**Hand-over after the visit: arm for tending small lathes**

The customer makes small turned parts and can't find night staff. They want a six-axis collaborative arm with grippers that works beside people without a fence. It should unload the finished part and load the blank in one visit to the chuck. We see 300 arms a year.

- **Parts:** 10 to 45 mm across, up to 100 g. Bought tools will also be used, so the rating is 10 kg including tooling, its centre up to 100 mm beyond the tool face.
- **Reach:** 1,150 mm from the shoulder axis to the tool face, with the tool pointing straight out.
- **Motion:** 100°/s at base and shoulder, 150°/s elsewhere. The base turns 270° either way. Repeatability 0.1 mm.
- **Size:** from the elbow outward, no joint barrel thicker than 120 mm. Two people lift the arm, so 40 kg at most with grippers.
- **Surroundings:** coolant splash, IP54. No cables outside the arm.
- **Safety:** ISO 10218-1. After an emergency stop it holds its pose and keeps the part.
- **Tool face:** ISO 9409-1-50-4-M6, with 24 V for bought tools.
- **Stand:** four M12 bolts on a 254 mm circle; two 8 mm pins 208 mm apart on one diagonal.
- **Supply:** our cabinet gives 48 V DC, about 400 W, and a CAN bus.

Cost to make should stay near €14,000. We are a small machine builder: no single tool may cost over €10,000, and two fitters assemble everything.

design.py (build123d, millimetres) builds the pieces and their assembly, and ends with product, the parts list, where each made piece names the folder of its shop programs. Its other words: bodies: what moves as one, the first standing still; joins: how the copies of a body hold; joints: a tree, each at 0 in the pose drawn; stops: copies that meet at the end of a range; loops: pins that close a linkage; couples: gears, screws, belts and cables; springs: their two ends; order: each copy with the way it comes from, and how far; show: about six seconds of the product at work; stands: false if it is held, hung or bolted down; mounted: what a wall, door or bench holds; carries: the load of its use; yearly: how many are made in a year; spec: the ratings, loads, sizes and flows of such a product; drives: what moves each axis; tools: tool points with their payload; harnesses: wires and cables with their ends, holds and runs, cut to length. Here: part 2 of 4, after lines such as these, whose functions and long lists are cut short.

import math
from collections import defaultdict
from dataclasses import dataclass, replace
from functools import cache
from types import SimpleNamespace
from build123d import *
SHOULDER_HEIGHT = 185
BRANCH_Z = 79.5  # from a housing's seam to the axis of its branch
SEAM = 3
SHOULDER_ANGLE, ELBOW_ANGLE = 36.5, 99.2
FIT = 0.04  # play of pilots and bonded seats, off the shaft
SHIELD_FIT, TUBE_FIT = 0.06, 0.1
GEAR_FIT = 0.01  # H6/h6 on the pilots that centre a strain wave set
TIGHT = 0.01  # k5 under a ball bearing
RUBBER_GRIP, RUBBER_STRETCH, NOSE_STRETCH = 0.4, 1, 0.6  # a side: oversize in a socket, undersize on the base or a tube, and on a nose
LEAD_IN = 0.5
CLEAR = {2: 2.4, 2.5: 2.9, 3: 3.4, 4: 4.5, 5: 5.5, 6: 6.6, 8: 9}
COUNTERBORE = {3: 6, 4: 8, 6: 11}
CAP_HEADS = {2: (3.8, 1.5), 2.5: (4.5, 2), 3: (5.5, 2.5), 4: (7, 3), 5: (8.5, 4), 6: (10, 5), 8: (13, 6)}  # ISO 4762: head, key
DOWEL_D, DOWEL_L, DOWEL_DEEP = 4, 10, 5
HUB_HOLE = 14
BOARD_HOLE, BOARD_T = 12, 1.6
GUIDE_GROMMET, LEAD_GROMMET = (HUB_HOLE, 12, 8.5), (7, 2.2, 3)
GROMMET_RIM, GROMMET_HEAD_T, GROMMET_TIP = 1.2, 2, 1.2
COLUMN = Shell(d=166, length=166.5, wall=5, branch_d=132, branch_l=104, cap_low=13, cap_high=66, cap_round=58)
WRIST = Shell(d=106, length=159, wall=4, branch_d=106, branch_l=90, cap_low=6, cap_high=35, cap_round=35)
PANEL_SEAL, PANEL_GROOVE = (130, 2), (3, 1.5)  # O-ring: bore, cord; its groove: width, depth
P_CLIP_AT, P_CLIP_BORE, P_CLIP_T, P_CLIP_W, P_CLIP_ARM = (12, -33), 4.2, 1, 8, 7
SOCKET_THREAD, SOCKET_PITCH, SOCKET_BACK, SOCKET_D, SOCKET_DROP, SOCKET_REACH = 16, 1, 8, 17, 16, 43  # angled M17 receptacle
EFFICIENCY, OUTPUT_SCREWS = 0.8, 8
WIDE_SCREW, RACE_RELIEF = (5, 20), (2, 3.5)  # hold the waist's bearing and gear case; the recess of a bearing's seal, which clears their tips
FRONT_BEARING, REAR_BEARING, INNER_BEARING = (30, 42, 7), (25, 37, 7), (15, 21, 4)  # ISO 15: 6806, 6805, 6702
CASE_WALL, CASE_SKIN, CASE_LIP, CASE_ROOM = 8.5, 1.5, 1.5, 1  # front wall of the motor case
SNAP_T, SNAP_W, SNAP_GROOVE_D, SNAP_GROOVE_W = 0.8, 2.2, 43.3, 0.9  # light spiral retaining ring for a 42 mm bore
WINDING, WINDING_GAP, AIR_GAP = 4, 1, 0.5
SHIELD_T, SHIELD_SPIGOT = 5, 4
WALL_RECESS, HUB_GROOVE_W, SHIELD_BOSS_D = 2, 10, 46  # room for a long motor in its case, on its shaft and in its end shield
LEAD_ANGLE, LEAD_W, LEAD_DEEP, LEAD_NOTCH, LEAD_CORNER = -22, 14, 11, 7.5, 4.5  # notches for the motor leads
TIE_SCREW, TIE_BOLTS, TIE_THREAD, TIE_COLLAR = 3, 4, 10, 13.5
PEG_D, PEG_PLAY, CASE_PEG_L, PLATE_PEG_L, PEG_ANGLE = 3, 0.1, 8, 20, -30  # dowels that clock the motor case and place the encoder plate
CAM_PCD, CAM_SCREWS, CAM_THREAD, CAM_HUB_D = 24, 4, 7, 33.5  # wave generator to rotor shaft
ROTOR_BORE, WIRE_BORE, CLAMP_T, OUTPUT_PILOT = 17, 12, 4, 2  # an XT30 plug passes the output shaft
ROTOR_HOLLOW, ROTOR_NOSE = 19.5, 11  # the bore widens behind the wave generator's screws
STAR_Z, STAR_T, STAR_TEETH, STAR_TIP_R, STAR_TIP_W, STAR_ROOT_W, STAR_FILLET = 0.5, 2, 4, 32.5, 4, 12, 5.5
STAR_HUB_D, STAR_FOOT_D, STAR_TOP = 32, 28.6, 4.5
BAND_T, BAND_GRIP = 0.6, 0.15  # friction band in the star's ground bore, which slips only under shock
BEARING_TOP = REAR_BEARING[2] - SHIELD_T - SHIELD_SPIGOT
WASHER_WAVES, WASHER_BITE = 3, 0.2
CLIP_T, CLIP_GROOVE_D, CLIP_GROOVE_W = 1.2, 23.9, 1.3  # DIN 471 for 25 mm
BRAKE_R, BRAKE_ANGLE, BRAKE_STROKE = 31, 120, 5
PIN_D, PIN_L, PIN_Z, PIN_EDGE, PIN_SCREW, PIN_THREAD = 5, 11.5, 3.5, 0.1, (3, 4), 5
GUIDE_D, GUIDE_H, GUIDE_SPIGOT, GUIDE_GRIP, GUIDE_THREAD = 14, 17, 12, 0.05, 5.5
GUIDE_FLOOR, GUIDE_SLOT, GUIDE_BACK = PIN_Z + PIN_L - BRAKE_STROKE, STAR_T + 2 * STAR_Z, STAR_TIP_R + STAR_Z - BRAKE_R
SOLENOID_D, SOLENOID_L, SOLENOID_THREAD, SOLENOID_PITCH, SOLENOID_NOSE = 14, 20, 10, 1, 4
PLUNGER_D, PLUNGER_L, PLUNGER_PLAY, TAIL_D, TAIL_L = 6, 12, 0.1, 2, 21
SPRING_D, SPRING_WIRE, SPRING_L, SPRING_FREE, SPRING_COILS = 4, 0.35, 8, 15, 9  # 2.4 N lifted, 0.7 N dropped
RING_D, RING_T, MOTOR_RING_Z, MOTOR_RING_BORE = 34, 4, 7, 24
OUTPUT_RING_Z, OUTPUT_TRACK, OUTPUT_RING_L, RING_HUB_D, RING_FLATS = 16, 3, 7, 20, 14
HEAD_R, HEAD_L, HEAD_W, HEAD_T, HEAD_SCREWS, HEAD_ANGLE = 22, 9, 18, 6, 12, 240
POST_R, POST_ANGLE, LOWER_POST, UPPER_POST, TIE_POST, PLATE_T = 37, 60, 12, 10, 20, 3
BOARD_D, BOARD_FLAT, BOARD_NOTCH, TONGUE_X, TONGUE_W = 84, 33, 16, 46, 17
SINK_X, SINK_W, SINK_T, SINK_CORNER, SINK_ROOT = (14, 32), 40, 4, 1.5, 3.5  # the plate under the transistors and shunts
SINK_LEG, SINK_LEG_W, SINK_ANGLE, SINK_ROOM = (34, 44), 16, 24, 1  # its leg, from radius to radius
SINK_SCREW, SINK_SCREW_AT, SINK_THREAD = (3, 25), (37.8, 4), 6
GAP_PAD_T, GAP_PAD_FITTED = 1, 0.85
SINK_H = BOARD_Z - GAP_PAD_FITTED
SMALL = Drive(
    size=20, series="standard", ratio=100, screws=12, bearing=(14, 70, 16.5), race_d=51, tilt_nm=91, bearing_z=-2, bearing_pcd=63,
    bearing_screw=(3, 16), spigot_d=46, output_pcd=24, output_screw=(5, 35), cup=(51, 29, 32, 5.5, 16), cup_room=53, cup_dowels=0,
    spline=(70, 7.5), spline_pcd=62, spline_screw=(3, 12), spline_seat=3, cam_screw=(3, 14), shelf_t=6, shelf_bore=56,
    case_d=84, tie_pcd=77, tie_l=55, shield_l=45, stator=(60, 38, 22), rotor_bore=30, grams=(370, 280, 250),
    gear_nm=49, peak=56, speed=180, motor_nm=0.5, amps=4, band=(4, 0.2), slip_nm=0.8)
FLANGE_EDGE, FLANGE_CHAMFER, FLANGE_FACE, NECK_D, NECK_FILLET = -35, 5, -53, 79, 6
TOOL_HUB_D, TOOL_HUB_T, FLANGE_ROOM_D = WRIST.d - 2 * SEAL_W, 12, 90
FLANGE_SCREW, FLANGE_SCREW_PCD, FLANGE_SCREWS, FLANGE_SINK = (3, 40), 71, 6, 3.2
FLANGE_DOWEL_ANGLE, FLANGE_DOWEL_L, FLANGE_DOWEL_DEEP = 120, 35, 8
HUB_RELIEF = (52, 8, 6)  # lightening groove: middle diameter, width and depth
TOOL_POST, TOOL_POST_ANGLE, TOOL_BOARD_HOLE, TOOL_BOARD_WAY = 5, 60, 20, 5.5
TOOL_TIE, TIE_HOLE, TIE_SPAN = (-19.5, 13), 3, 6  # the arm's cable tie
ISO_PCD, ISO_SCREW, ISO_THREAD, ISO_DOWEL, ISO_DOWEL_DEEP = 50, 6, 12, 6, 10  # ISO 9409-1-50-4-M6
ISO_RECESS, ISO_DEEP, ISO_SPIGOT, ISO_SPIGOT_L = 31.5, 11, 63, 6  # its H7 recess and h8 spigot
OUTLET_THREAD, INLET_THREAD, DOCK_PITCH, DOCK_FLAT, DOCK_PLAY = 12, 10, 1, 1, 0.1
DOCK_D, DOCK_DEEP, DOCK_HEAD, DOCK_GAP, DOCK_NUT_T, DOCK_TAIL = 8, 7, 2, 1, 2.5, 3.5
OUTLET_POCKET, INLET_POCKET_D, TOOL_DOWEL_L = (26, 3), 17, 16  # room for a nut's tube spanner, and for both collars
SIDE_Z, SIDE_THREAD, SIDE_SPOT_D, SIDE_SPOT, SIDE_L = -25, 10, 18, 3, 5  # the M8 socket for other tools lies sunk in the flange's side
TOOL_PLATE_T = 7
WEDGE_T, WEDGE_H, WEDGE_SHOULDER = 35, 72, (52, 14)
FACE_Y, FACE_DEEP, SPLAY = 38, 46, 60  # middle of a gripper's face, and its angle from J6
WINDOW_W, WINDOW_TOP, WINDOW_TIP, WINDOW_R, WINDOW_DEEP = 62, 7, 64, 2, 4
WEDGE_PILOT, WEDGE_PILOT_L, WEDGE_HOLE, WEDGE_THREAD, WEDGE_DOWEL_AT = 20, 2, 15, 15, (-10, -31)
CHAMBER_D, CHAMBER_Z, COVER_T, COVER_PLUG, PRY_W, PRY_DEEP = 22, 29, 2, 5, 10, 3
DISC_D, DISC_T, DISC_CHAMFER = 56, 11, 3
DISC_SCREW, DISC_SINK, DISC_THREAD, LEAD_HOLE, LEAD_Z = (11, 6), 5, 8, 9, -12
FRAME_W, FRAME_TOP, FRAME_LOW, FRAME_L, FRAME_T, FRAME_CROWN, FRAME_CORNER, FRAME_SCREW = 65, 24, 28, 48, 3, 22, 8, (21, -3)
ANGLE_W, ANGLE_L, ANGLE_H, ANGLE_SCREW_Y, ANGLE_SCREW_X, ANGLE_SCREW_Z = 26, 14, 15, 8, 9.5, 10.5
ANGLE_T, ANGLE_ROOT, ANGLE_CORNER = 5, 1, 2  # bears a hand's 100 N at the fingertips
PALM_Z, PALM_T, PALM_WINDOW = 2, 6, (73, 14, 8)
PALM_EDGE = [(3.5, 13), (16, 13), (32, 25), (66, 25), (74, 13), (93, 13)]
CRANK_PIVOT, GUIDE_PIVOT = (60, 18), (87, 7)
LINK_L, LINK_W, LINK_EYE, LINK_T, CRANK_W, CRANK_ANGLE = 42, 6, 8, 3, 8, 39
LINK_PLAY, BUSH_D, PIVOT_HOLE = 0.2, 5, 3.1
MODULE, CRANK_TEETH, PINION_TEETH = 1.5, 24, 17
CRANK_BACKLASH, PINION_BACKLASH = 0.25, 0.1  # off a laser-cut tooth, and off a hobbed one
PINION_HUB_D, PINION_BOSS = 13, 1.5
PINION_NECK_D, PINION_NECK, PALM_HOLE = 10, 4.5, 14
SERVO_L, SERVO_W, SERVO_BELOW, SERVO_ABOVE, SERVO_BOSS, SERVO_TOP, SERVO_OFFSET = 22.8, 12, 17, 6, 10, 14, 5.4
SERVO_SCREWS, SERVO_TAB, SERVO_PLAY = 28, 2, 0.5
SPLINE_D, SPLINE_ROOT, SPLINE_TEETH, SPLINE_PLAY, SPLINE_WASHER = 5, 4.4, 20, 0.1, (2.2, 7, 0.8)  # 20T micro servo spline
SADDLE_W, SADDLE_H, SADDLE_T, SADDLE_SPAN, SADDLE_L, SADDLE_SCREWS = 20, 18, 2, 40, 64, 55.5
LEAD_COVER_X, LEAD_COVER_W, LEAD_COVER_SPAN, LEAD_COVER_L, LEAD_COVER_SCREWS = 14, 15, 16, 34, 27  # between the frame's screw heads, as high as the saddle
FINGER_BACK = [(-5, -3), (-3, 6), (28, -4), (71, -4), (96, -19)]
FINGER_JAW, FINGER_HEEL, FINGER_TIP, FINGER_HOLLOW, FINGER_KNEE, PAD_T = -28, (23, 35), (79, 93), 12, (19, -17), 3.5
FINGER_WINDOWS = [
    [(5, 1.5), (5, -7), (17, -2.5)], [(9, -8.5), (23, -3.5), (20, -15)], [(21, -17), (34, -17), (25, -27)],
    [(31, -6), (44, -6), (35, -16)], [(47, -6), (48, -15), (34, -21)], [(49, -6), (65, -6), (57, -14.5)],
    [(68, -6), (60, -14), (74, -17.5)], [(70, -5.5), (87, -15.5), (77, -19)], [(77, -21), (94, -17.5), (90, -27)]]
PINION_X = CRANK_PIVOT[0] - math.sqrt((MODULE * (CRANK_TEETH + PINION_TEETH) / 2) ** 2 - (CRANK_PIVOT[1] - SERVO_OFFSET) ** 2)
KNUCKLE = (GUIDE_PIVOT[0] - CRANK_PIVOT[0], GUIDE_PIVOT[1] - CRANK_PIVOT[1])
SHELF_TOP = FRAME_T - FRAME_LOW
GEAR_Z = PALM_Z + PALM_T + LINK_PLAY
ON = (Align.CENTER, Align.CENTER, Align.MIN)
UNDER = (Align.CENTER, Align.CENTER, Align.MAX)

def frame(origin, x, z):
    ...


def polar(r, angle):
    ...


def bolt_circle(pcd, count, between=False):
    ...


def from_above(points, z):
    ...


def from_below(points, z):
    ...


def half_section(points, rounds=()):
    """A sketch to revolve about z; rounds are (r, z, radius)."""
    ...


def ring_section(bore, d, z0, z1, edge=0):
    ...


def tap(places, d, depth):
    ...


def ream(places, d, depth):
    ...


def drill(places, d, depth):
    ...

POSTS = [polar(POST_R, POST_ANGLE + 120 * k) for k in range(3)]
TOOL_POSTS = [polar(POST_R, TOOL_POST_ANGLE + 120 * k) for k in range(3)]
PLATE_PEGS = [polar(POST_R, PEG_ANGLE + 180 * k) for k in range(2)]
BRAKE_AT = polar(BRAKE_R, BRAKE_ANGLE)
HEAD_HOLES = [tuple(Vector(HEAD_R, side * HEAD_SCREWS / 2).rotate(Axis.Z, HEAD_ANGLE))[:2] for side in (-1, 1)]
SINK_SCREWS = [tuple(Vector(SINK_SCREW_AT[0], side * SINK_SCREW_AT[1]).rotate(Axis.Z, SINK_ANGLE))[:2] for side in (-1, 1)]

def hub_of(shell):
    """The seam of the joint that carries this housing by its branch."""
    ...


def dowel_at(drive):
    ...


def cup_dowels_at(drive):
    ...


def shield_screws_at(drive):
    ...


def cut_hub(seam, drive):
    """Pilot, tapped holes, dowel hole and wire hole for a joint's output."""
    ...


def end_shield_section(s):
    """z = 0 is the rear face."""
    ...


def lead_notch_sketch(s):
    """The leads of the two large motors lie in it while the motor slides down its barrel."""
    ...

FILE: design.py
def lead_gap_sketch(s):
    """The way of the leads from the winding outward."""
    with BuildSketch() as gap:
        with PolarLocations(s.stator[0] / 2, 1, LEAD_ANGLE):
            RectangleRounded(2 * LEAD_W, LEAD_W, LEAD_CORNER)
    return gap.sketch


def make_end_shield(s):
    with BuildPart() as shield:
        revolve(half_section(end_shield_section(s)), Axis.Z)
        if s.shield_recess:
            recess = ring_section(SHIELD_BOSS_D, s.shield_recess, -SHIELD_T - SHIELD_SPIGOT, -SHIELD_T)
            revolve(half_section(recess), Axis.Z, mode=Mode.SUBTRACT)
            extrude(Plane.XY.offset(-SHIELD_T) * lead_gap_sketch(s), amount=-SHIELD_SPIGOT, mode=Mode.SUBTRACT)
        with Locations(*bolt_circle(s.tie_pcd, TIE_BOLTS, True), *shield_screws_at(s)):
            Hole(CLEAR[TIE_SCREW] / 2)
        with Locations(*POSTS):
            Hole(3 / 2)
        with Locations(*PLATE_PEGS):
            Hole(PEG_D / 2)
        with Locations(BRAKE_AT):
            Hole(GUIDE_SPIGOT / 2)
        if s is not SMALL:
            extrude(lead_notch_sketch(s), amount=-SHIELD_T, mode=Mode.SUBTRACT)
            tap(from_above(SINK_SCREWS, 0), SINK_SCREW[0], SINK_THREAD)
    return shield.part


def rotor_shaft_section(s):
    """z = 0 is the face that carries the wave generator."""
    rear, shoulder, magnets = s.rear_z - s.shaft_z, CASE_LIP + FRONT_BEARING[2], s.stator_z + WINDING - s.shaft_z
    front_r, rear_r, hub = (FRONT_BEARING[0] + TIGHT) / 2, (REAR_BEARING[0] + TIGHT) / 2, (s.rotor_bore - FIT) / 2
    seat, ring, end = rear - SHIELD_T - SHIELD_SPIGOT, (MOTOR_RING_BORE - FIT) / 2, rear + MOTOR_RING_Z + RING_T
    collar, steady = s.rotor_bore / 2 + 1.5, (INNER_BEARING[1] + FIT) / 2
    step = [(collar, shoulder)] if collar < CAM_HUB_D / 2 else [(CAM_HUB_D / 2, shoulder), (CAM_HUB_D / 2, magnets - 2), (collar, magnets - 2)]
    return [(ROTOR_BORE / 2, 0, LEAD_IN), (front_r, 0, LEAD_IN), (front_r, shoulder), *step, (collar, magnets), (hub, magnets),
            (hub, seat - 4, LEAD_IN), (14, seat - 4), (14, seat), (rear_r, seat), (rear_r, rear + MOTOR_RING_Z), (ring, rear + MOTOR_RING_Z),
            (ring, end, 0.3), (steady, end, 0.3), (steady, end - INNER_BEARING[2]), (ROTOR_HOLLOW / 2, end - INNER_BEARING[2]),
            (ROTOR_HOLLOW / 2, ROTOR_NOSE), (ROTOR_BORE / 2, ROTOR_NOSE)]


def groove_z(s):
    return s.rear_z - s.shaft_z + STAR_TOP + CLIP_T - CLIP_GROOVE_W


def hub_groove_z(s):
    """Mouth and floor of the groove by which a long rotor's hub reaches over the front bearing's boss."""
    floor = s.boss_z + CASE_ROOM - s.shaft_z
    return floor - WALL_RECESS, floor


def make_rotor_shaft(s):
    with BuildPart() as shaft:
        revolve(half_section(rotor_shaft_section(s)), Axis.Z)
        if s.recessed:
            revolve(half_section(ring_section(CAM_HUB_D, CAM_HUB_D + 2 * HUB_GROOVE_W, *hub_groove_z(s))), Axis.Z, mode=Mode.SUBTRACT)
        revolve(half_section(ring_section(CLIP_GROOVE_D, REAR_BEARING[1], groove_z(s), groove_z(s) + CLIP_GROOVE_W)), Axis.Z, mode=Mode.SUBTRACT)
        tap(from_below(bolt_circle(CAM_PCD, CAM_SCREWS), 0), s.cam_screw[0], CAM_THREAD)
    return shaft.part


def output_shaft_section(s):
    """z = 0 is the face that clamps the flexspline."""
    nose, pilot, tube = (s.bearing[0] - GEAR_FIT) / 2, (s.cup[4] - GEAR_FIT) / 2, (INNER_BEARING[0] - FIT) / 2
    low, high = -s.cup[3] - 4, s.rear_z + OUTPUT_RING_Z + OUTPUT_RING_L - s.clamp_z
    step = [(nose, LEAD_IN - s.cup[3]), (pilot, LEAD_IN - s.cup[3], 0.3)] if nose < pilot else []
    return [(WIRE_BORE / 2, low, 0.3), (nose, low, 0.3), *step, (pilot, 0), (s.clamp_d / 2, 0, LEAD_IN), (s.clamp_d / 2, CLAMP_T, LEAD_IN),
            (tube, CLAMP_T), (tube, high, 0.3), (WIRE_BORE / 2, high, LEAD_IN)]


def make_output_shaft(s):
    with BuildPart() as shaft:
        revolve(half_section(output_shaft_section(s)), Axis.Z)
        drill(from_above(bolt_circle(s.output_pcd, OUTPUT_SCREWS), CLAMP_T), CLEAR[s.output_screw[0]], CLAMP_T)
        # two flats clock the output encoder's ring, and their ends set its height
        with BuildSketch(Plane.XY.offset(s.rear_z + OUTPUT_RING_Z - s.clamp_z)):
            Circle(RING_HUB_D / 2)
            Rectangle(RING_D, RING_FLATS - FIT, mode=Mode.SUBTRACT)
        extrude(amount=OUTPUT_RING_L, mode=Mode.SUBTRACT)
    return shaft.part


def brake_star_section():
    """Its foot stands on the rear bearing's inner ring."""
    bore, foot, hub, top = REAR_BEARING[0] / 2 + BAND_T, STAR_FOOT_D / 2, STAR_HUB_D / 2, STAR_Z + STAR_T
    return [(bore, BEARING_TOP), (foot, BEARING_TOP), (foot, BEARING_TOP + LEAD_IN), (hub, BEARING_TOP + LEAD_IN), (hub, STAR_Z),
            (STAR_TIP_R, STAR_Z), (STAR_TIP_R, top), (hub, top), (hub, STAR_TOP), (bore, STAR_TOP, 0.3)]


def star_sketch():
    """Hub and four tapered spokes, which run out past the turned rim."""
    root, tip = STAR_HUB_D / 2 - 2, STAR_TIP_R + 1
    with BuildSketch() as outline:
        Circle(STAR_HUB_D / 2 + 2)
        with PolarLocations(0, STAR_TEETH):
            Polygon((root, -STAR_ROOT_W / 2), (tip, -STAR_TIP_W / 2), (tip, STAR_TIP_W / 2), (root, STAR_ROOT_W / 2), align=None)
        fillet([v for v in outline.vertices() if math.hypot(v.X, v.Y) < STAR_TIP_R], STAR_FILLET)
    return outline.sketch


def make_brake_star():
    with BuildPart() as star:
        revolve(half_section(brake_star_section()), Axis.Z)
        extrude(star_sketch(), amount=STAR_TOP, both=True, mode=Mode.INTERSECT)
    return star.part


def brake_guide_section():
    bore, spigot, r, core = PIN_D / 2, (GUIDE_SPIGOT + GUIDE_GRIP) / 2, GUIDE_D / 2, (SOLENOID_THREAD - SOLENOID_PITCH) / 2
    return [(bore, -SHIELD_T), (spigot, -SHIELD_T, LEAD_IN), (spigot, 0), (r, 0), (r, GUIDE_H, 0.3), (core, GUIDE_H), (core, GUIDE_FLOOR), (bore, GUIDE_FLOOR)]


def make_brake_guide():
    """The star's spokes run through its slot; it holds the pin above and below them, and leads the blow into the end shield."""
    with BuildPart() as guide:
        revolve(half_section(brake_guide_section()), Axis.Z)
        drill([Pos(0, 0, GUIDE_H)], SOLENOID_THREAD, GUIDE_THREAD)
        with Locations((GUIDE_BACK - GUIDE_D / 2, 0)):
            Box(GUIDE_D, 2 * GUIDE_D, GUIDE_SLOT, align=ON, mode=Mode.SUBTRACT)
    return guide.part


def brake_pin_section(stock=0):
    """The tip is square, so that no spoke can cam it out."""
    r = (PIN_D - FIT) / 2 + stock
    return [(0, 0), (r, 0, PIN_EDGE + stock), (r, PIN_L, PIN_EDGE + stock), (0, PIN_L)]


def make_brake_pin():
    with BuildPart() as pin:
        revolve(half_section(brake_pin_section()), Axis.Z)
        tap([Pos(0, 0, PIN_L)], PIN_SCREW[0], PIN_THREAD)
    return pin.part


def make_ring(bore, d, height, edge=0):
    with BuildPart() as ring:
        revolve(half_section(ring_section(bore, d, 0, height, edge)), Axis.Z)
    return ring.part


def make_brake_spring():
    return make_ring(SPRING_D - 2 * SPRING_WIRE, SPRING_D, SPRING_L)


def deck_sketch():
    """Outline of the encoder plate and the boards: a flat for the read heads' leads, and a notch round the brake."""
    with BuildSketch() as deck:
        Circle(BOARD_D / 2)
        with PolarLocations(BOARD_FLAT + BOARD_D / 2, 1, HEAD_ANGLE):
            Rectangle(BOARD_D, BOARD_D, mode=Mode.SUBTRACT)
        with PolarLocations(BRAKE_R + BOARD_NOTCH / 2, 1, BRAKE_ANGLE):
            SlotCenterToCenter(BOARD_NOTCH, BOARD_NOTCH, mode=Mode.SUBTRACT)
    return deck.sketch


def sink_leg_sketch(inner, outer, width=SINK_LEG_W):
    with BuildSketch() as leg:
        with PolarLocations((inner + outer) / 2, 1, SINK_ANGLE):
            RectangleRounded(outer - inner, width, SINK_CORNER)
    return leg.sketch


def sink_plate_sketch():
    with BuildSketch() as plate:
        with Locations((sum(SINK_X) / 2, 0)):
            RectangleRounded(SINK_X[1] - SINK_X[0], SINK_W, SINK_CORNER)
    return plate.sketch


def sink_sketch():
    """The plate, and the ear by which it reaches its leg."""
    with BuildSketch() as outline:
        add(sink_plate_sketch())
        add(sink_leg_sketch(SINK_X[0] + SINK_LEG_W / 2, SINK_LEG[1]))
        fillet([outline.vertices().sort_by_distance(p)[0] for p in ((SINK_X[1], 0), (sum(SINK_X) / 2, SINK_W / 2))], SINK_ROOT)
    return outline.sketch


def make_heat_spreader():
    with BuildPart() as spreader:
        extrude(sink_leg_sketch(*SINK_LEG), amount=SINK_H - SINK_T)
        extrude(Plane.XY.offset(SINK_H - SINK_T) * sink_sketch(), amount=SINK_T)
        with Locations(*from_above(SINK_SCREWS, SINK_H)):
            CounterBoreHole(CLEAR[SINK_SCREW[0]] / 2, COUNTERBORE[SINK_SCREW[0]] / 2, SINK_T)
    return spreader.part


def make_gap_pad():
    with BuildPart() as pad:
        extrude(sink_plate_sketch(), amount=GAP_PAD_T)
    return pad.part


def make_encoder_plate():
    with BuildPart() as plate:
        with BuildSketch() as outline:
            add(deck_sketch())
            fillet([v for v in outline.vertices() if abs(v.Y) > 1 and math.hypot(v.X, v.Y) > POST_R], 3)
            Circle(INNER_BEARING[1] / 2, mode=Mode.SUBTRACT)
            add(sink_leg_sketch(SINK_LEG[0] - SINK_ROOM, BOARD_D, SINK_LEG_W + 2 * SINK_ROOM), mode=Mode.SUBTRACT)
            with Locations(*POSTS):
                Circle(CLEAR[3] / 2, mode=Mode.SUBTRACT)
        extrude(amount=PLATE_T)
        drill(from_above(HEAD_HOLES, PLATE_T), CLEAR[2.5], PLATE_T)
        drill(from_above(PLATE_PEGS, PLATE_T), PEG_D, PLATE_T)
    return plate.part


def joint_board(tongue):
    with BuildPart() as board:
        with BuildSketch() as outline:
            add(deck_sketch())
            if tongue:
                with Locations((TONGUE_X / 2, 0)):
                    Rectangle(TONGUE_X, TONGUE_W)
                fillet([v for v in outline.vertices() if v.X > POST_R], 1)
            Circle(BOARD_HOLE / 2, mode=Mode.SUBTRACT)
            with Locations(*POSTS):
                Circle(3.2 / 2, mode=Mode.SUBTRACT)
        extrude(amount=BOARD_T)
    return board.part


def make_drive_board():
    """A tongue carries the large motors' second socket."""
    return joint_board(tongue=True)


def make_wrist_board():
    return joint_board(tongue=False)


# ================================================================ tool flange and wedge
NECK_ROUND = [(NECK_D / 2, FLANGE_EDGE - FLANGE_CHAMFER, NECK_FILLET)]
ISO_DOWEL_AT, FLANGE_DOWEL_AT = [polar(ISO_PCD / 2, 45)], polar(FLANGE_SCREW_PCD / 2, FLANGE_DOWEL_ANGLE)
PLATE_SCREWS, WEDGE_SCREWS = bolt_circle(ISO_PCD, 4)[0::2], bolt_circle(ISO_PCD, 4)[1::2]
NECK_Z, OUTLET_Z, INLET_Z = FLANGE_FACE + ISO_SPIGOT_L, FLANGE_FACE + ISO_DEEP, ISO_DEEP - 2 * DOCK_HEAD - DOCK_GAP
OUTLET_L, INLET_L = FLANGE_EDGE - OUTLET_POCKET[1] - OUTLET_Z, WEDGE_PILOT_L + TOOL_PLATE_T + INLET_Z
SIDE_SEAT = frame((WRIST.d / 2 - SIDE_SPOT, 0, SIDE_Z), (0, 0, -1), (1, 0, 0))


def dock_sketch(d, play=0):
    """A connector's thread with its flat, or the hole for it."""
    with BuildSketch() as outline:
        Circle((d + play) / 2)
        with Locations((d + play / 2 - DOCK_FLAT, 0)):
            Rectangle(d, d, mode=Mode.SUBTRACT)
    return outline.sketch


def dock_core(d):
    """The hole that guides the broach."""
    return d - 2 * DOCK_FLAT


def tool_hub_section():
    r, pilot, back = (TOOL_HUB_D - SHIELD_FIT) / 2, SMALL.spigot_d / 2, -SEAM - TOOL_HUB_T
    return [(HUB_HOLE / 2, back), (r, back, LEAD_IN), (r, -SEAM, LEAD_IN), (pilot, -SEAM, LEAD_IN), (pilot, SMALL.hub_z), (HUB_HOLE / 2, SMALL.hub_z)]


def relief_section(groove, z, way):
    d, width, deep = groove
    return half_section(ring_section(d - width, d + width, z, z + way * deep))


def make_tool_hub():
    with BuildPart() as hub:
        revolve(half_section(tool_hub_section()), Axis.Z)
        cut_hub(Location(), SMALL)
        revolve(relief_section(HUB_RELIEF, -SEAM - TOOL_HUB_T, 1), Axis.Z, mode=Mode.SUBTRACT)
        drill(from_above(bolt_circle(FLANGE_SCREW_PCD, FLANGE_SCREWS, True), -SEAM), FLANGE_SCREW[0], TOOL_HUB_T)
        drill(from_above(TOOL_POSTS, -SEAM), 3, TOOL_HUB_T)
        drill(from_above([FLANGE_DOWEL_AT], -SEAM), DOWEL_D, TOOL_HUB_T)
    return hub.part


def tool_flange_section():
    r, seat, core, spigot = WRIST.d / 2, -SEAM - TOOL_HUB_T, dock_core(OUTLET_THREAD) / 2, (ISO_SPIGOT - FIT / 2) / 2
    pocket, floor = OUTLET_POCKET[0] / 2, OUTLET_Z + OUTLET_L
    return [(ISO_RECESS / 2, FLANGE_FACE, LEAD_IN), (spigot, FLANGE_FACE, LEAD_IN), (spigot, NECK_Z), (NECK_D / 2, NECK_Z), (NECK_D / 2, FLANGE_EDGE - FLANGE_CHAMFER),
            (r, FLANGE_EDGE - FLANGE_CHAMFER, FLANGE_CHAMFER), (r, -SEAM, LEAD_IN), (TOOL_HUB_D / 2, -SEAM, LEAD_IN), (TOOL_HUB_D / 2, seat), (FLANGE_ROOM_D / 2, seat),
            (FLANGE_ROOM_D / 2, FLANGE_EDGE), (pocket, FLANGE_EDGE), (pocket, floor), (core, floor), (core, OUTLET_Z), (ISO_RECESS / 2, OUTLET_Z)]


def make_tool_flange():
    with BuildPart() as flange:
        revolve(half_section(tool_flange_section(), NECK_ROUND), Axis.Z)
        screws = from_below(bolt_circle(FLANGE_SCREW_PCD, FLANGE_SCREWS, True), NECK_Z)
        drill(screws, CLEAR[FLANGE_SCREW[0]], FLANGE_EDGE - NECK_Z)
        drill(screws, COUNTERBORE[FLANGE_SCREW[0]], FLANGE_SINK)
        tap(from_below(bolt_circle(ISO_PCD, 4), FLANGE_FACE), ISO_SCREW, ISO_THREAD)
        ream(from_below(ISO_DOWEL_AT, FLANGE_FACE), ISO_DOWEL, ISO_DOWEL_DEEP)
        ream(from_above([FLANGE_DOWEL_AT], FLANGE_EDGE), DOWEL_D, FLANGE_DOWEL_DEEP)
        extrude(Plane.XY.offset(OUTLET_Z) * dock_sketch(OUTLET_THREAD, DOCK_PLAY), amount=OUTLET_L, mode=Mode.SUBTRACT)
        drill([SIDE_SEAT * Pos(0, 0, SIDE_SPOT + 1)], SIDE_SPOT_D, SIDE_SPOT + 1)
        drill([SIDE_SEAT], SIDE_THREAD, SIDE_L + 1)
    return flange.part


def make_spigot_guard():
    """Fills the neck out round the spigot and covers the flange's screws; it is pulled off for a tool that centres on the spigot."""
    with BuildPart() as guard:
        revolve(half_section(ring_section(ISO_SPIGOT - 2 * RUBBER_GRIP, NECK_D, 0, ISO_SPIGOT_L)), Axis.Z)
    return guard.part


def make_tool_board():
    with BuildPart() as board:
        with BuildSketch():
            Circle(BOARD_D / 2)
            Circle(TOOL_BOARD_HOLE / 2, mode=Mode.SUBTRACT)
            with Locations(*bolt_circle(FLANGE_SCREW_PCD, FLANGE_SCREWS, True), polar(FLANGE_SCREW_PCD / 2, -FLANGE_DOWEL_ANGLE)):
                Circle(TOOL_BOARD_WAY / 2, mode=Mode.SUBTRACT)
            with Locations(TOOL_TIE), GridLocations(TIE_SPAN, 0, 2, 1):
                Circle(TIE_HOLE / 2, mode=Mode.SUBTRACT)
            with Locations(*TOOL_POSTS):
                Circle(3.2 / 2, mode=Mode.SUBTRACT)
        extrude(amount=BOARD_T)
    return board.part


def tool_plate_section():
    upper, lower, end, core = (ISO_RECESS - FIT) / 2, (WEDGE_PILOT - FIT) / 2, -TOOL_PLATE_T - WEDGE_PILOT_L, dock_core(INLET_THREAD) / 2
    top, pocket = ISO_DEEP - DOCK_GAP, INLET_POCKET_D / 2
    return [(core, end), (lower, end, LEAD_IN), (lower, -TOOL_PLATE_T), (NECK_D / 2, -TOOL_PLATE_T, LEAD_IN), (NECK_D / 2, 0, LEAD_IN),
            (upper, 0), (upper, top, LEAD_IN), (pocket, top, LEAD_IN), (pocket, INLET_Z), (core, INLET_Z)]


def make_tool_plate():
    with BuildPart() as plate:
        revolve(half_section(tool_plate_section()), Axis.Z)
        with Locations(*from_below(PLATE_SCREWS, -TOOL_PLATE_T), *from_above(WEDGE_SCREWS, 0)):
            CounterSinkHole(CLEAR[ISO_SCREW] / 2, 1.12 * ISO_SCREW, counter_sink_angle=90)
        drill(from_above(ISO_DOWEL_AT, 0), ISO_DOWEL, TOOL_PLATE_T)
        drill(from_above([WEDGE_DOWEL_AT], 0), DOWEL_D, TOOL_PLATE_T)
        extrude(Plane.XY.offset(INLET_Z) * dock_sketch(INLET_THREAD, DOCK_PLAY), amount=-INLET_L, mode=Mode.SUBTRACT)
    return plate.part


WEDGE_FACES = [Rot(0, 0, turn) * Pos(FACE_Y, 0, -FACE_DEEP) * Rot(0, 90 - SPLAY, 0) for turn in (-90, 90)]
LEAD_WAY = (FACE_Y + LEAD_Z * math.cos(math.radians(SPLAY))) / math.sin(math.radians(SPLAY))


def from_front(points, x):
    """Places (y, z) on a face of the gripper that looks along its reach."""
    return [frame((x, y, z), (0, 1, 0), (1, 0, 0)) for y, z in points]


def pair(y, z):
    return [(-y, z), (y, z)]


def window_sketch(play=0, corner=WINDOW_R):
    with BuildSketch() as window:
        Polygon((-WINDOW_W / 2, -WINDOW_TOP), (0, -WINDOW_TIP), (WINDOW_W / 2, -WINDOW_TOP), align=None)
        if play:
            offset(amount=-play)
        fillet(window.vertices(), corner)
    return window.sketch


def wedge_sketch():
    rise = WEDGE_H - FACE_DEEP
    run = rise / math.tan(math.radians(SPLAY))
    side = [(FACE_Y - run, -WEDGE_H), (FACE_Y + run, rise - FACE_DEEP), (WEDGE_SHOULDER[0], -WEDGE_SHOULDER[1]), (NECK_D / 2, 0)]
    with BuildSketch() as outline:
        Polygon(*side, *[(-y, z) for y, z in side[::-1]], align=None)
    return outline.sketch

def make_wedge():
    with BuildPart() as wedge:
        extrude(Plane.YZ * wedge_sketch(), amount=WEDGE_T / 2, both=True)
        for side in (-1, 1):
            extrude(Plane.YZ.offset(side * WEDGE_T / 2) * window_sketch(), amount=WINDOW_DEEP, both=True, mode=Mode.SUBTRACT)
        # wire chamber and its ways, pilot and screw holes
        drill(from_front([(0, -CHAMBER_Z)], WEDGE_T / 2), CHAMBER_D, WEDGE_T)
        drill([Location()], WEDGE_HOLE, CHAMBER_Z)
        r, floor = WEDGE_PILOT / 2, -WEDGE_PILOT_L - 0.5
        revolve(half_section([(0, floor), (r, floor), (r, -LEAD_IN), (r + LEAD_IN, 0), (0, 0)]), Axis.Z, mode=Mode.SUBTRACT)
        tap(from_above(WEDGE_SCREWS, 0), ISO_SCREW, WEDGE_THREAD)
        ream(from_above([WEDGE_DOWEL_AT], 0), DOWEL_D, DOWEL_DEEP)
        for face in WEDGE_FACES:
            drill([face * p for p in from_front([(0, 0)], 1)], DISC_D, DISC_T + 1)
            drill([face * p for p in from_front([(0, LEAD_Z)], 0)], LEAD_HOLE, LEAD_WAY)
            tap([face * p for p in from_front(pair(*DISC_SCREW), -DISC_T)], 4, DISC_THREAD)
    return wedge.part


def make_wedge_cover():
    # its ribbed plug seals the wire chamber, and is levered out at a notch to reach the servos' couplings
    r, neck = CHAMBER_D / 2, CHAMBER_D / 2 - RUBBER_GRIP
    rib = [(r + RUBBER_GRIP, 1.5 - COVER_PLUG), (r + RUBBER_GRIP, 3 - COVER_PLUG), (neck, 4 - COVER_PLUG)]
    with BuildPart() as cover:
        extrude(Pos(0, CHAMBER_Z) * window_sketch(play=0.4), amount=COVER_T, dir=(0, 0, 1))
        with BuildSketch():
            with Locations((0, CHAMBER_Z - WINDOW_TOP)):
                RectangleRounded(PRY_W, 2 * PRY_DEEP, 1.5)
        extrude(amount=COVER_T, mode=Mode.SUBTRACT)
        revolve(half_section([(r - 2.5, 0), (r - 2.3, -COVER_PLUG), (neck, -COVER_PLUG), *rib, (neck, 0)]), Axis.Z)
    return cover.part


# ================================================================ gripper
ANGLE_SCREWS = pair(ANGLE_SCREW_Y, PALM_Z + PALM_T + ANGLE_SCREW_Z)
PALM_SCREWS = [(FRAME_T + ANGLE_SCREW_X, side * ANGLE_SCREW_Y) for side in (-1, 1)]
SADDLE_FEET = [(PINION_X, side * SADDLE_SCREWS / 2) for side in (-1, 1)]
LEAD_COVER_FEET = [(LEAD_COVER_X, side * LEAD_COVER_SCREWS / 2) for side in (-1, 1)]
PIVOTS = [(x, side * y) for x, y in (CRANK_PIVOT, GUIDE_PIVOT) for side in (-1, 1)]


def gripper_disc_section():
    r = (DISC_D - 2 * FIT) / 2
    return [(0, -DISC_T), (r, -DISC_T, DISC_CHAMFER), (r, 0, LEAD_IN), (0, 0)]


def make_gripper_disc():
    with BuildPart() as disc:
        revolve(half_section(gripper_disc_section()), Axis.Z)
        with Locations(*pair(*DISC_SCREW)):
            CounterBoreHole(CLEAR[4] / 2, COUNTERBORE[4] / 2, DISC_SINK)
        drill(from_above(pair(*FRAME_SCREW), 0), 4, DISC_T)
        drill(from_above(ANGLE_SCREWS, 0), 3, DISC_T)
        drill(from_above([(0, LEAD_Z)], 0), LEAD_HOLE, DISC_T)
    return disc.part


def bent_strip(points, t, plane):
    """The edge of a sheet of thickness t, bent at an inner radius of t along this middle line."""
    with BuildSketch(plane) as edge:
        with BuildLine():
            FilletPolyline(points, radius=1.5 * t)
        trace(line_width=t)
    return edge.sketch


def make_gripper_frame():
    middle = FRAME_T / 2
    with BuildPart() as bracket:
        extrude(bent_strip([(middle, FRAME_TOP), (middle, middle - FRAME_LOW), (FRAME_L, middle - FRAME_LOW)], FRAME_T, Plane.XZ), amount=FRAME_W / 2, both=True)
        fillet(bracket.edges().filter_by(Axis.X).group_by(Axis.Z)[-1], FRAME_CROWN)
        fillet(bracket.edges().filter_by(Axis.Z).group_by(Axis.X)[-1], FRAME_CORNER)
        drill(from_front(pair(*FRAME_SCREW), FRAME_T), CLEAR[4], FRAME_T)
        drill(from_front(ANGLE_SCREWS, FRAME_T), CLEAR[3], FRAME_T)
        drill(from_front([(0, LEAD_Z)], FRAME_T), LEAD_GROMMET[0], FRAME_T)
        drill(from_above(SADDLE_FEET + LEAD_COVER_FEET, SHELF_TOP), 3, FRAME_T)
    return bracket.part


def make_palm_angle():
    corners = [(0, 0), (ANGLE_L, 0), (ANGLE_L, ANGLE_T), (ANGLE_T, ANGLE_T), (ANGLE_T, ANGLE_H), (0, ANGLE_H)]
    with BuildPart() as angle:
        extrude(half_section(corners, [(ANGLE_T, ANGLE_T, ANGLE_ROOT)]), amount=ANGLE_W / 2, both=True)
        fillet(angle.edges().filter_by(Axis.Z).group_by(Axis.X)[-1], ANGLE_CORNER)
        drill(from_front(pair(ANGLE_SCREW_Y, ANGLE_SCREW_Z), ANGLE_T), CLEAR[3], ANGLE_T)
        drill(from_above([(x - FRAME_T, y) for x, y in PALM_SCREWS], ANGLE_T), CLEAR[3], ANGLE_T)
    return angle.part


def make_servo_saddle():
    middle = SADDLE_T / 2
    side = [(SADDLE_SPAN / 2 - middle, SADDLE_H - middle), (SADDLE_SPAN / 2 - middle, middle), (SADDLE_L / 2, middle)]
    with BuildPart() as saddle:
        extrude(bent_strip([(-y, z) for y, z in side[::-1]] + side, SADDLE_T, Plane.YZ), amount=SADDLE_W / 2, both=True)
        with Locations((0, 0, SADDLE_H)):
            Box(SERVO_W + SERVO_PLAY, SERVO_L + SERVO_PLAY, SADDLE_T, align=UNDER, mode=Mode.SUBTRACT)
        drill([Pos(0, side * SERVO_SCREWS / 2, SADDLE_H) for side in (-1, 1)], 2, SADDLE_T)
        drill([Pos(0, y, SADDLE_T) for _, y in SADDLE_FEET], CLEAR[3], SADDLE_T)
    return saddle.part


def make_lead_cover():
    """Hides the servo's lead between saddle and frame."""
    middle = SADDLE_T / 2
    side = [(LEAD_COVER_SPAN / 2 - middle, SADDLE_H - middle), (LEAD_COVER_SPAN / 2 - middle, middle), (LEAD_COVER_L / 2, middle)]
    with BuildPart() as cover:
        extrude(bent_strip([(-y, z) for y, z in side[::-1]] + side, SADDLE_T, Plane.YZ), amount=LEAD_COVER_W / 2, both=True)
        drill([Pos(0, y, SADDLE_T) for _, y in LEAD_COVER_FEET], CLEAR[3], SADDLE_T)
    return cover.part


def make_palm():
    with BuildPart() as palm:
        with BuildSketch() as outline:
            Polygon(*[(x, -y) for x, y in PALM_EDGE], *PALM_EDGE[::-1], align=None)
            fillet(outline.vertices(), 4)
            with Locations((PALM_WINDOW[0], 0)):
                SlotOverall(*PALM_WINDOW[1:], mode=Mode.SUBTRACT)
            with Locations((PINION_X, -SERVO_OFFSET)):
                Circle(PALM_HOLE / 2, mode=Mode.SUBTRACT)
        extrude(amount=PALM_T)
        drill(from_above(PIVOTS, PALM_T), BUSH_D, PALM_T)
        drill(from_above(PALM_SCREWS, PALM_T), 3, PALM_T)
    return palm.part


def gear_sketch(teeth, angles, backlash):
    """Root circle and involute teeth, 20 degrees, at these angles; each flank is a radial foot and one arc."""
    pitch = MODULE * teeth / 2
    base, root, tip = pitch * math.cos(math.radians(20)), pitch - 1.25 * MODULE, pitch + MODULE
    involute = lambda r: math.tan(math.acos(base / r)) - math.acos(base / r)
    half = lambda r: math.degrees((math.pi * MODULE / 2 - backlash) / (2 * pitch) + involute(pitch) - involute(r))
    with BuildSketch() as gear:
        Circle(root)
        for angle in angles:
            left, right = ([polar(r, angle + side * half(r)) for r in (base, pitch, tip)] for side in (-1, 1))
            with BuildLine():
                ThreePointArc(*left)
                ThreePointArc(left[2], polar(tip, angle), right[2])
                ThreePointArc(*right[::-1])
                Polyline(right[0], polar(root - 1, angle + half(base)), polar(root - 1, angle - half(base)), left[0])
            make_face()
    return gear.sketch


def make_crank():
    # the teeth stand a quarter pitch off the arm, so that two like cranks mesh
    teeth = gear_sketch(CRANK_TEETH, [(k + 0.25) * 360 / CRANK_TEETH for k in range(3, CRANK_TEETH - 2)], CRANK_BACKLASH)
    with BuildPart() as crank:
        with BuildSketch():
            add(teeth)
            with Locations((LINK_L / 2, 0)):
                SlotCenterToCenter(LINK_L, CRANK_W)
        extrude(amount=LINK_T)
        drill(from_above([(0, 0), (LINK_L, 0)], LINK_T), PIVOT_HOLE, LINK_T)
    return crank.part


def serration(play=0):
    return [polar((d + play) / 2, (k + half) * 360 / SPLINE_TEETH) for k in range(SPLINE_TEETH) for d, half in ((SPLINE_D, 0), (SPLINE_ROOT - play / 2, 0.5))]


def pinion_section():
    tip, top, bore = MODULE * (PINION_TEETH + 2) / 2, LINK_T + PINION_BOSS, (SPLINE_ROOT + SPLINE_PLAY) / 2
    return [(bore, -PINION_NECK), (PINION_NECK_D / 2, -PINION_NECK, 0.3), (PINION_NECK_D / 2, 0), (tip, 0), (tip, LINK_T),
            (PINION_HUB_D / 2, LINK_T), (PINION_HUB_D / 2, top, 0.3), (bore, top)]


def make_pinion():
    with BuildPart() as pinion:
        extrude(gear_sketch(PINION_TEETH, [k * 360 / PINION_TEETH for k in range(PINION_TEETH)], PINION_BACKLASH), amount=LINK_T)
        drill([Pos(0, 0, LINK_T)], SPLINE_D, LINK_T)
        revolve(half_section([(min(r, PINION_HUB_D / 2 + 1), *rest) for r, *rest in pinion_section()]), Axis.Z)
        with BuildSketch():
            Polygon(*serration(SPLINE_PLAY), align=None)
        extrude(amount=PINION_NECK + LINK_T, both=True, mode=Mode.SUBTRACT)
    return pinion.part


def make_link():
    with BuildPart() as link:
        with BuildSketch() as outline:
            with Locations((0, 0), (LINK_L, 0)):
                Circle(LINK_EYE / 2)
            with Locations((LINK_L / 2, 0)):
                Rectangle(LINK_L, LINK_W)
            fillet([v for v in outline.vertices() if abs(v.Y) > 1], 3)
        extrude(amount=LINK_T)
        drill(from_above([(0, 0), (LINK_L, 0)], LINK_T), PIVOT_HOLE, LINK_T)
    return link.part


def pivot_bush_section():
    r, length = (BUSH_D - 0.05) / 2, PALM_T + 2 * LINK_PLAY
    return [(PIVOT_HOLE / 2, 0), (r, 0), (r, length, 0.3), (PIVOT_HOLE / 2, length)]


def make_pivot_bush():
    with BuildPart() as bush:
        revolve(half_section(pivot_bush_section()), Axis.Z)
    return bush.part


def jaw_line(drop=0):
    """Heel, hollow and tip of a finger's inner edge, or of the pad's face that lies drop beside it."""
    middle, half = (FINGER_HEEL[1] + FINGER_TIP[0]) / 2, (FINGER_TIP[0] - FINGER_HEEL[1]) / 2
    radius = (half**2 + FINGER_HOLLOW**2) / (2 * FINGER_HOLLOW)
    half, y = math.sqrt((radius - drop) ** 2 - (radius - FINGER_HOLLOW - drop) ** 2), FINGER_JAW - drop
    Line((FINGER_TIP[1], y), (middle + half, y))
    ThreePointArc((middle + half, y), (middle, y + FINGER_HOLLOW), (middle - half, y))
    Line((middle - half, y), (FINGER_HEEL[0], y))


def make_finger():
    with BuildPart() as finger:
        with BuildSketch() as outline:
            with BuildLine():
                Polyline((FINGER_HEEL[0], FINGER_JAW), FINGER_KNEE, *FINGER_BACK, (FINGER_TIP[1], FINGER_JAW))
                jaw_line()
            make_face()
            fillet([v for v in outline.vertices() if v.X < 0], 4)
        extrude(amount=PALM_T, dir=(0, 0, 1))
        with BuildSketch() as windows:
            for corners in FINGER_WINDOWS:
                with BuildLine():
                    FilletPolyline(corners, radius=1.2, close=True)
                make_face()
        extrude(windows.sketch, amount=PALM_T, dir=(0, 0, 1), mode=Mode.SUBTRACT)
        drill(from_above([(0, 0), KNUCKLE], PALM_T), BUSH_D, PALM_T)
    return finger.part


def make_finger_pad():
    with BuildPart() as pad:
        with BuildSketch():
            with BuildLine():
                jaw_line()
                jaw_line(PAD_T)
                for x in (FINGER_HEEL[0], FINGER_TIP[1]):
                    Line((x, FINGER_JAW), (x, FINGER_JAW - PAD_T))
            make_face()
        extrude(amount=PALM_T, dir=(0, 0, 1))
    return pad.part


# ================================================================ bought parts
BUTTON_HEADS = {3: (5.7, 2), 4: (7.6, 2.5)}
POST_AF, POST_STUD, POST_THREAD = 5.5, {LOWER_POST: 5, UPPER_POST: 8, TIE_POST: 6, TOOL_POST: 6}, {LOWER_POST: 7, UPPER_POST: 7, TIE_POST: 7, TOOL_POST: 4.2}


def make_screw(standard, d, length):
    shank = [(0, -length), (d / 2, -length, min(0.12 * d, 0.6))]
    if standard == "ISO4762":
        (head, key), top, deep = CAP_HEADS[d], d, 0.55 * d
        section = [*shank, (d / 2, 0), (head / 2, 0), (head / 2, top, 0.1 * d), (0, top)]
    elif standard == "ISO7380":
        (head, key), top, deep = BUTTON_HEADS[d], 0.55 * d, 0.33 * d
        section = [*shank, (d / 2, 0), (head / 2, 0), (head / 2, 0.15 * top), (0.4 * head, 0.65 * top), (0.22 * head, top), (0, top)]
    else:
        key, top, deep = 2 * d / 3, 0, 0.4 * d
        section = [*shank, (d / 2, -0.62 * d), (1.12 * d, 0), (0, 0)]
    with BuildPart() as screw:
        revolve(half_section(section), Axis.Z)
        with BuildSketch(Plane.XY.offset(top)):
            RegularPolygon(key / 2, 6, major_radius=False)
        extrude(amount=-deep, mode=Mode.SUBTRACT)
    return screw.part


def make_lock_nut():
    with BuildPart() as nut:
        with BuildSketch():
            RegularPolygon(5.5 / 2, 6, major_radius=False)
        extrude(amount=2.4)
        Cylinder(2.5, 4, align=ON)
        Hole(3 / 2)
    return nut.part


def make_cable_clip():
    r = P_CLIP_BORE / 2 + P_CLIP_T
    with BuildPart() as clip:
        with BuildSketch(Plane.YZ):
            with Locations((-P_CLIP_W / 2, 0)):
                Rectangle(P_CLIP_W / 2 + P_CLIP_ARM + 1, 2 * P_CLIP_T, align=Align.MIN)
            with Locations((P_CLIP_ARM, r)):
                Circle(r)
                Circle(P_CLIP_BORE / 2, mode=Mode.SUBTRACT)
        extrude(amount=P_CLIP_W / 2, both=True)
        Hole(CLEAR[3] / 2)
    return clip.part


def make_panel_seal():
    with BuildPart() as ring:
        Torus(sum(PANEL_SEAL) / 2, PANEL_SEAL[1] / 2)
    return ring.part


def make_dowel(d, length):
    with BuildPart() as dowel:
        revolve(half_section([(0, 0), (d / 2, 0, d / 10), (d / 2, length, d / 10), (0, length)]), Axis.Z)
    return dowel.part


def make_post(length):
    with BuildPart() as post:
        with BuildSketch():
            RegularPolygon(POST_AF / 2, 6, major_radius=False, rotation=30)
        extrude(amount=length)
        Cylinder(3 / 2, POST_STUD[length], align=UNDER)
        drill([Pos(0, 0, length)], 3, POST_THREAD[length])
    return post.part


def make_grommet(hole, bore, neck):
    """Its barb snaps behind a sheet, or is squeezed in a deep hole."""
    r, tip = hole / 2, -neck - GROMMET_TIP
    with BuildPart() as grommet:
        revolve(half_section([(bore / 2, tip), (r - 0.3, tip), (r + RUBBER_GRIP, -neck), (r, -neck), (r, 0), (r + GROMMET_RIM, 0),
                              (r + GROMMET_RIM, GROMMET_HEAD_T, LEAD_IN), (bore / 2, GROMMET_HEAD_T, LEAD_IN)]), Axis.Z)
    return grommet.part


def make_bearing_ring(size, outer):
    bore, d, width = size
    parting, seat, ball = (bore + 0.32 * (d - bore)) / 2 + 0.05 * outer, (d if outer else bore) / 2, (d - bore) / 8
    race = [(parting, width / 2 + ball), (parting - ball / 2, width / 2), (parting, width / 2 - ball)]
    with BuildPart() as ring:
        revolve(half_section([(parting, 0), (seat, 0, 0.3), (seat, width, 0.3), (parting, width), *race]), Axis.Z)
    return ring.part


def roller_race(s, z):
    """The V in which the crossed rollers run, from the bottom up."""
    r = s.race_d / 2
    return [(r, z - 3), (r - 3, z), (r, z + 3)]


def make_output_bearing_inner(s):
    bore, _, height = s.bearing
    r, step, cup = s.race_d / 2, s.bearing_z - s.hub_z, s.cup[0] / 2
    relief = [(r, height - RACE_RELIEF[1]), (cup, height - RACE_RELIEF[1])] if r > cup else []
    section = [(bore / 2, 0), ((s.spigot_d - FIT) / 2, 0, LEAD_IN), ((s.spigot_d - FIT) / 2, step), (r, step),
               *roller_race(s, (step + height) / 2), *relief, (cup, height), (bore / 2, height, LEAD_IN)]
    with BuildPart() as ring:
        revolve(half_section(section), Axis.Z)
        drill(from_above(bolt_circle(s.output_pcd, OUTPUT_SCREWS), height), CLEAR[s.output_screw[0]], height)
        drill(from_below(dowel_at(s), 0), DOWEL_D + FIT, DOWEL_DEEP + 1)
        if s.cup_dowels:
            drill(from_above(cup_dowels_at(s), height), DOWEL_D, DOWEL_DEEP)
    return ring.part


def make_output_bearing_outer(s):
    r, height, edge = s.race_d / 2 + 0.05, s.seat_z - s.bearing_z, (s.ring_d - FIT) / 2
    race = [(x + 0.05, z) for x, z in roller_race(s, (s.cup_z - s.bearing_z) / 2)]
    with BuildPart() as ring:
        revolve(half_section([(r, 0), (edge, 0, LEAD_IN), (edge, height, LEAD_IN), (r, height), *race[::-1]]), Axis.Z)
        drill(from_above(bolt_circle(s.ring_pcd, s.screws, True), height), s.bearing_screw[0], height)
        if s.wide:
            drill([Pos(0, 0, s.cup_z - s.bearing_z)], s.race_d + 2 * RACE_RELIEF[0], RACE_RELIEF[1])
    return ring.part


def make_flexspline(s):
    d, length, boss_d, boss, bore = s.cup
    section = [(bore / 2, 0), (boss_d / 2, 0), (boss_d / 2, 2), (d / 2 - 0.4, 2, 1), (d / 2 - 0.4, length - s.spline[1]), (d / 2, length - s.spline[1]),
               (d / 2, length), (d / 2 - 1, length), (d / 2 - 1, 2.6, 0.7), (boss_d / 2, 2.6), (boss_d / 2, boss), (bore / 2, boss, LEAD_IN)]
    with BuildPart() as cup:
        revolve(half_section(section), Axis.Z)
        drill(from_above(bolt_circle(s.output_pcd, OUTPUT_SCREWS), boss), CLEAR[s.output_screw[0]], boss)
        if s.cup_dowels:
            drill(from_above(cup_dowels_at(s), boss), DOWEL_D + GEAR_FIT, boss)
    return cup.part


def make_circular_spline(s):
    (d, width), screw = s.spline, s.spline_screw[0]
    with BuildPart() as ring:
        revolve(half_section(ring_section(s.cup[0] + 0.4, d - GEAR_FIT, 0, width, LEAD_IN)), Axis.Z)
        drill(from_above(bolt_circle(s.spline_pcd, s.screws), width), CLEAR[screw], width)
    return ring.part


def make_wave_generator(s):
    """Cam, thin bearing and hub; z = 0 bears on the rotor shaft."""
    r, low, seat = s.cup[0] / 2 - 1.1, -CASE_ROOM - s.spline[1], (FRONT_BEARING[0] + TIGHT + GEAR_FIT) / 2
    section = [(ROTOR_BORE / 2, low), (r - 5, low), (r - 5, low + 2), (r - 1.5, low + 2), (r - 1.5, low), (r, low, LEAD_IN), (r, -CASE_ROOM),
               (r - 1.5, -CASE_ROOM), (r - 1.5, -CASE_ROOM - 2), (r - 5, -CASE_ROOM - 2), (r - 5, -CASE_ROOM), (CAM_HUB_D / 2, -CASE_ROOM),
               (CAM_HUB_D / 2, CASE_LIP), (seat, CASE_LIP), (seat, 0), (ROTOR_BORE / 2, 0)]
    with BuildPart() as cam:
        revolve(half_section(section), Axis.Z)
        drill(from_above(bolt_circle(CAM_PCD, CAM_SCREWS), 0), CLEAR[s.cam_screw[0]], -low)
    return cam.part


def make_stator(s):
    """Lamination stack with 18 coils."""
    d, bore, length = s.stator
    with BuildPart() as stator:
        revolve(half_section(ring_section(bore, d - FIT, WINDING, length - WINDING, LEAD_IN)), Axis.Z)
        with BuildSketch():
            with PolarLocations((d + bore - 4) / 4, 18):
                Rectangle((d - bore) / 2 - 4, 0.16 * bore)
        extrude(amount=length)
    return stator.part


def make_rotor(s):
    """Yoke with 16 magnets."""
    d, length = s.stator[1] - 2 * AIR_GAP, s.stator[2] - 2 * WINDING
    with BuildPart() as rotor:
        revolve(half_section([(s.rotor_bore / 2, 0, LEAD_IN), (d / 2, 0), (d / 2, length), (s.rotor_bore / 2, length)]), Axis.Z)
        with PolarLocations(d / 2, 16):
            Box(4, 1, length, align=ON, mode=Mode.SUBTRACT)
    return rotor.part


def make_friction_band(s):
    return make_ring(REAR_BEARING[0], REAR_BEARING[0] + 2 * (BAND_T + BAND_GRIP), s.band[0], 0.3)


def make_snap_ring():
    with BuildPart() as ring:
        revolve(half_section(ring_section(SNAP_GROOVE_D - 2 * SNAP_W, SNAP_GROOVE_D, 0, SNAP_T)), Axis.Z, revolution_arc=340)
    return ring.part


def make_circlip():
    with BuildPart() as clip:
        with BuildSketch():
            Circle(CLIP_GROOVE_D / 2 + 3)
            with Locations((CLIP_GROOVE_D / 2 + 2, 0)):
                RectangleRounded(5, 11, 1.5)
                Rectangle(10, 2, mode=Mode.SUBTRACT)
                with GridLocations(0, 6.5, 1, 2):
                    Circle(1, mode=Mode.SUBTRACT)
            Circle(CLIP_GROOVE_D / 2, mode=Mode.SUBTRACT)
        extrude(amount=CLIP_T)
    return clip.part


def make_wave_washer(bore, outside, strip, fitted):
    rise = (fitted + WASHER_BITE - strip) / 2
    rims = [Edge.make_spline([(*polar(d / 2, a), rise * (1 - math.cos(math.radians(WASHER_WAVES * a)))) for a in range(0, 360, 15)], periodic=True)
            for d in (bore, outside)]
    with BuildPart() as washer:
        extrude(Face.make_surface_from_curves(*rims), amount=strip, dir=(0, 0, 1))
    return washer.part


def make_output_encoder_ring():
    hub = RING_HUB_D / 2
    section = [(0, 0), (RING_D / 2, 0, 0.3), (RING_D / 2, OUTPUT_TRACK, 0.3), (hub, OUTPUT_TRACK), (hub, OUTPUT_RING_L, 0.3), (0, OUTPUT_RING_L)]
    with BuildPart() as ring:
        revolve(half_section(section), Axis.Z)
        with BuildSketch():
            Circle(INNER_BEARING[0] / 2)
            Rectangle(RING_D, RING_FLATS, mode=Mode.INTERSECT)
        extrude(amount=OUTPUT_RING_L, mode=Mode.SUBTRACT)
    return ring.part


def make_read_head(hole):
    with BuildPart() as head:
        Box(HEAD_L, HEAD_W, HEAD_T, align=ON)
        with GridLocations(0, HEAD_SCREWS, 1, 2):
            Hole(hole / 2)
    return head.part


def make_solenoid():
    """z = 0 bears on the brake's guide."""
    core, bore, pocket, tail = PIN_Z + PIN_L + PLUNGER_L - GUIDE_H, PLUNGER_D / 2 + PLUNGER_PLAY, SPRING_D / 2 + 0.2, TAIL_D / 2 + PLUNGER_PLAY
    section = [(bore, -SOLENOID_NOSE), (SOLENOID_THREAD / 2, -SOLENOID_NOSE, LEAD_IN), (SOLENOID_THREAD / 2, 0), (SOLENOID_D / 2, 0), (SOLENOID_D / 2, SOLENOID_L, 1),
               (tail, SOLENOID_L), (tail, core + SPRING_L), (pocket, core + SPRING_L), (pocket, core), (bore, core)]
    with BuildPart() as solenoid:
        revolve(half_section(section), Axis.Z)
    return solenoid.part


def make_solenoid_plunger():
    """z = 0 bears on the brake pin. Its tail stands out of the solenoid, and is pulled to free the joint without power."""
    (stud, length), r, tail, top = PIN_SCREW, PLUNGER_D / 2, TAIL_D / 2, PLUNGER_L + TAIL_L
    with BuildPart() as plunger:
        revolve(half_section([(0, -length), (stud / 2, -length, 0.3), (stud / 2, 0), (r, 0), (r, PLUNGER_L, 0.3), (tail, PLUNGER_L), (tail, top, 0.3), (0, top)]), Axis.Z)
    return plunger.part


def make_base_socket():
    """z = 0 bears on the panel; the elbow is swivelled so that its mouth looks out through the base's arch."""
    r, body, low = SOCKET_THREAD / 2, SOCKET_D / 2 + 1, -SOCKET_DROP - SOCKET_D / 2 - 2
    with BuildPart() as socket:
        revolve(half_section([(0, low), (body, low, 1), (body, -3), (r, -3), (r, SOCKET_BACK, LEAD_IN), (0, SOCKET_BACK)]), Axis.Z)
        with BuildSketch():
            RegularPolygon(12, 6, major_radius=False)
        extrude(amount=-4)
        with Locations(*(mouth := from_front([(0, -SOCKET_DROP)], SOCKET_REACH))):
            Cylinder(SOCKET_D / 2, SOCKET_REACH, align=UNDER)
        drill(mouth, SOCKET_D - 3, 10)
    return socket.part


def dock_body(d, wall):
    """A panel connector with a flat on its thread; its collar bears on the panel at z = 0."""
    with BuildPart() as body:
        extrude(dock_sketch(d), amount=-wall - DOCK_TAIL)
        Cylinder(d / 2 + 1.5, DOCK_HEAD, align=ON)
    return body.part


def make_dock_nut(d):
    with BuildPart() as nut:
        with BuildSketch():
            RegularPolygon(d / 2 + 1, 6, major_radius=False)
            Circle(d / 2, mode=Mode.SUBTRACT)
        extrude(amount=DOCK_NUT_T)
    return nut.part


def make_tool_socket():
    with BuildPart() as socket:
        add(dock_body(OUTLET_THREAD, OUTLET_L))
        drill([Pos(0, 0, DOCK_HEAD)], DOCK_D + 2 * DOCK_PLAY, DOCK_DEEP)
        chamfer(socket.edges().group_by(Axis.Z)[-1].sort_by(SortBy.RADIUS)[0], LEAD_IN)
    return socket.part


def make_tool_plug():
    tip = DOCK_HEAD + DOCK_DEEP
    with BuildPart() as plug:
        add(dock_body(INLET_THREAD, INLET_L))
        revolve(half_section([(0, 0), (DOCK_D / 2, 0), (DOCK_D / 2, tip, LEAD_IN), (0, tip)]), Axis.Z)
    return plug.part


def make_side_socket():
    """A cable's plug turns to suit its key, so it is simply screwed in; z = 0 bears on the flange."""
    with BuildPart() as socket:
        revolve(half_section([(0, 0), (SIDE_THREAD / 2, 0), (SIDE_THREAD / 2, -SIDE_L, LEAD_IN), (0, -SIDE_L)]), Axis.Z)
        with BuildSketch():
            RegularPolygon(SIDE_THREAD / 2 + 1, 6, major_radius=False)
        extrude(amount=DOCK_NUT_T)
        drill([Pos(0, 0, DOCK_NUT_T)], DOCK_D, DOCK_DEEP - DOCK_GAP)
    return socket.part


def make_servo_case():
    """z = 0 is the underside of the tabs, on the output's axis."""
    with BuildPart() as case:
        with Locations((0, SERVO_OFFSET, -SERVO_BELOW)):
            Box(SERVO_W, SERVO_L, SERVO_BELOW + SERVO_ABOVE, align=ON)
        with Locations((0, SERVO_OFFSET, 0)):
            Box(SERVO_W, SERVO_SCREWS + 4.5, SERVO_TAB, align=ON)
            with GridLocations(0, SERVO_SCREWS, 1, 2):
                Hole(2.2 / 2)
        Cylinder(SERVO_W / 2 - 0.2, SERVO_BOSS, align=ON)
        drill([Pos(0, 0, SERVO_BOSS)], SPLINE_D + 1.1, SERVO_BOSS)
    return case.part


def make_servo_output():
    with BuildPart() as output:
        with BuildSketch():
            Polygon(*serration(), align=None)
        extrude(amount=SERVO_TOP)
        Cylinder(SPLINE_D / 2 + 0.5, GEAR_Z - PINION_NECK - SHELF_TOP - SADDLE_H, align=ON)
        drill([Pos(0, 0, SERVO_TOP)], 2, 6)
    return output.part


# ================================================================ where the links stand
J1 = Pos(0, 0, SHOULDER_HEIGHT - BRANCH_Z) * Rot(0, 0, -90)
J2 = J1 * hub_of(COLUMN) * Rot(0, 0, 90 + SHOULDER_ANGLE)
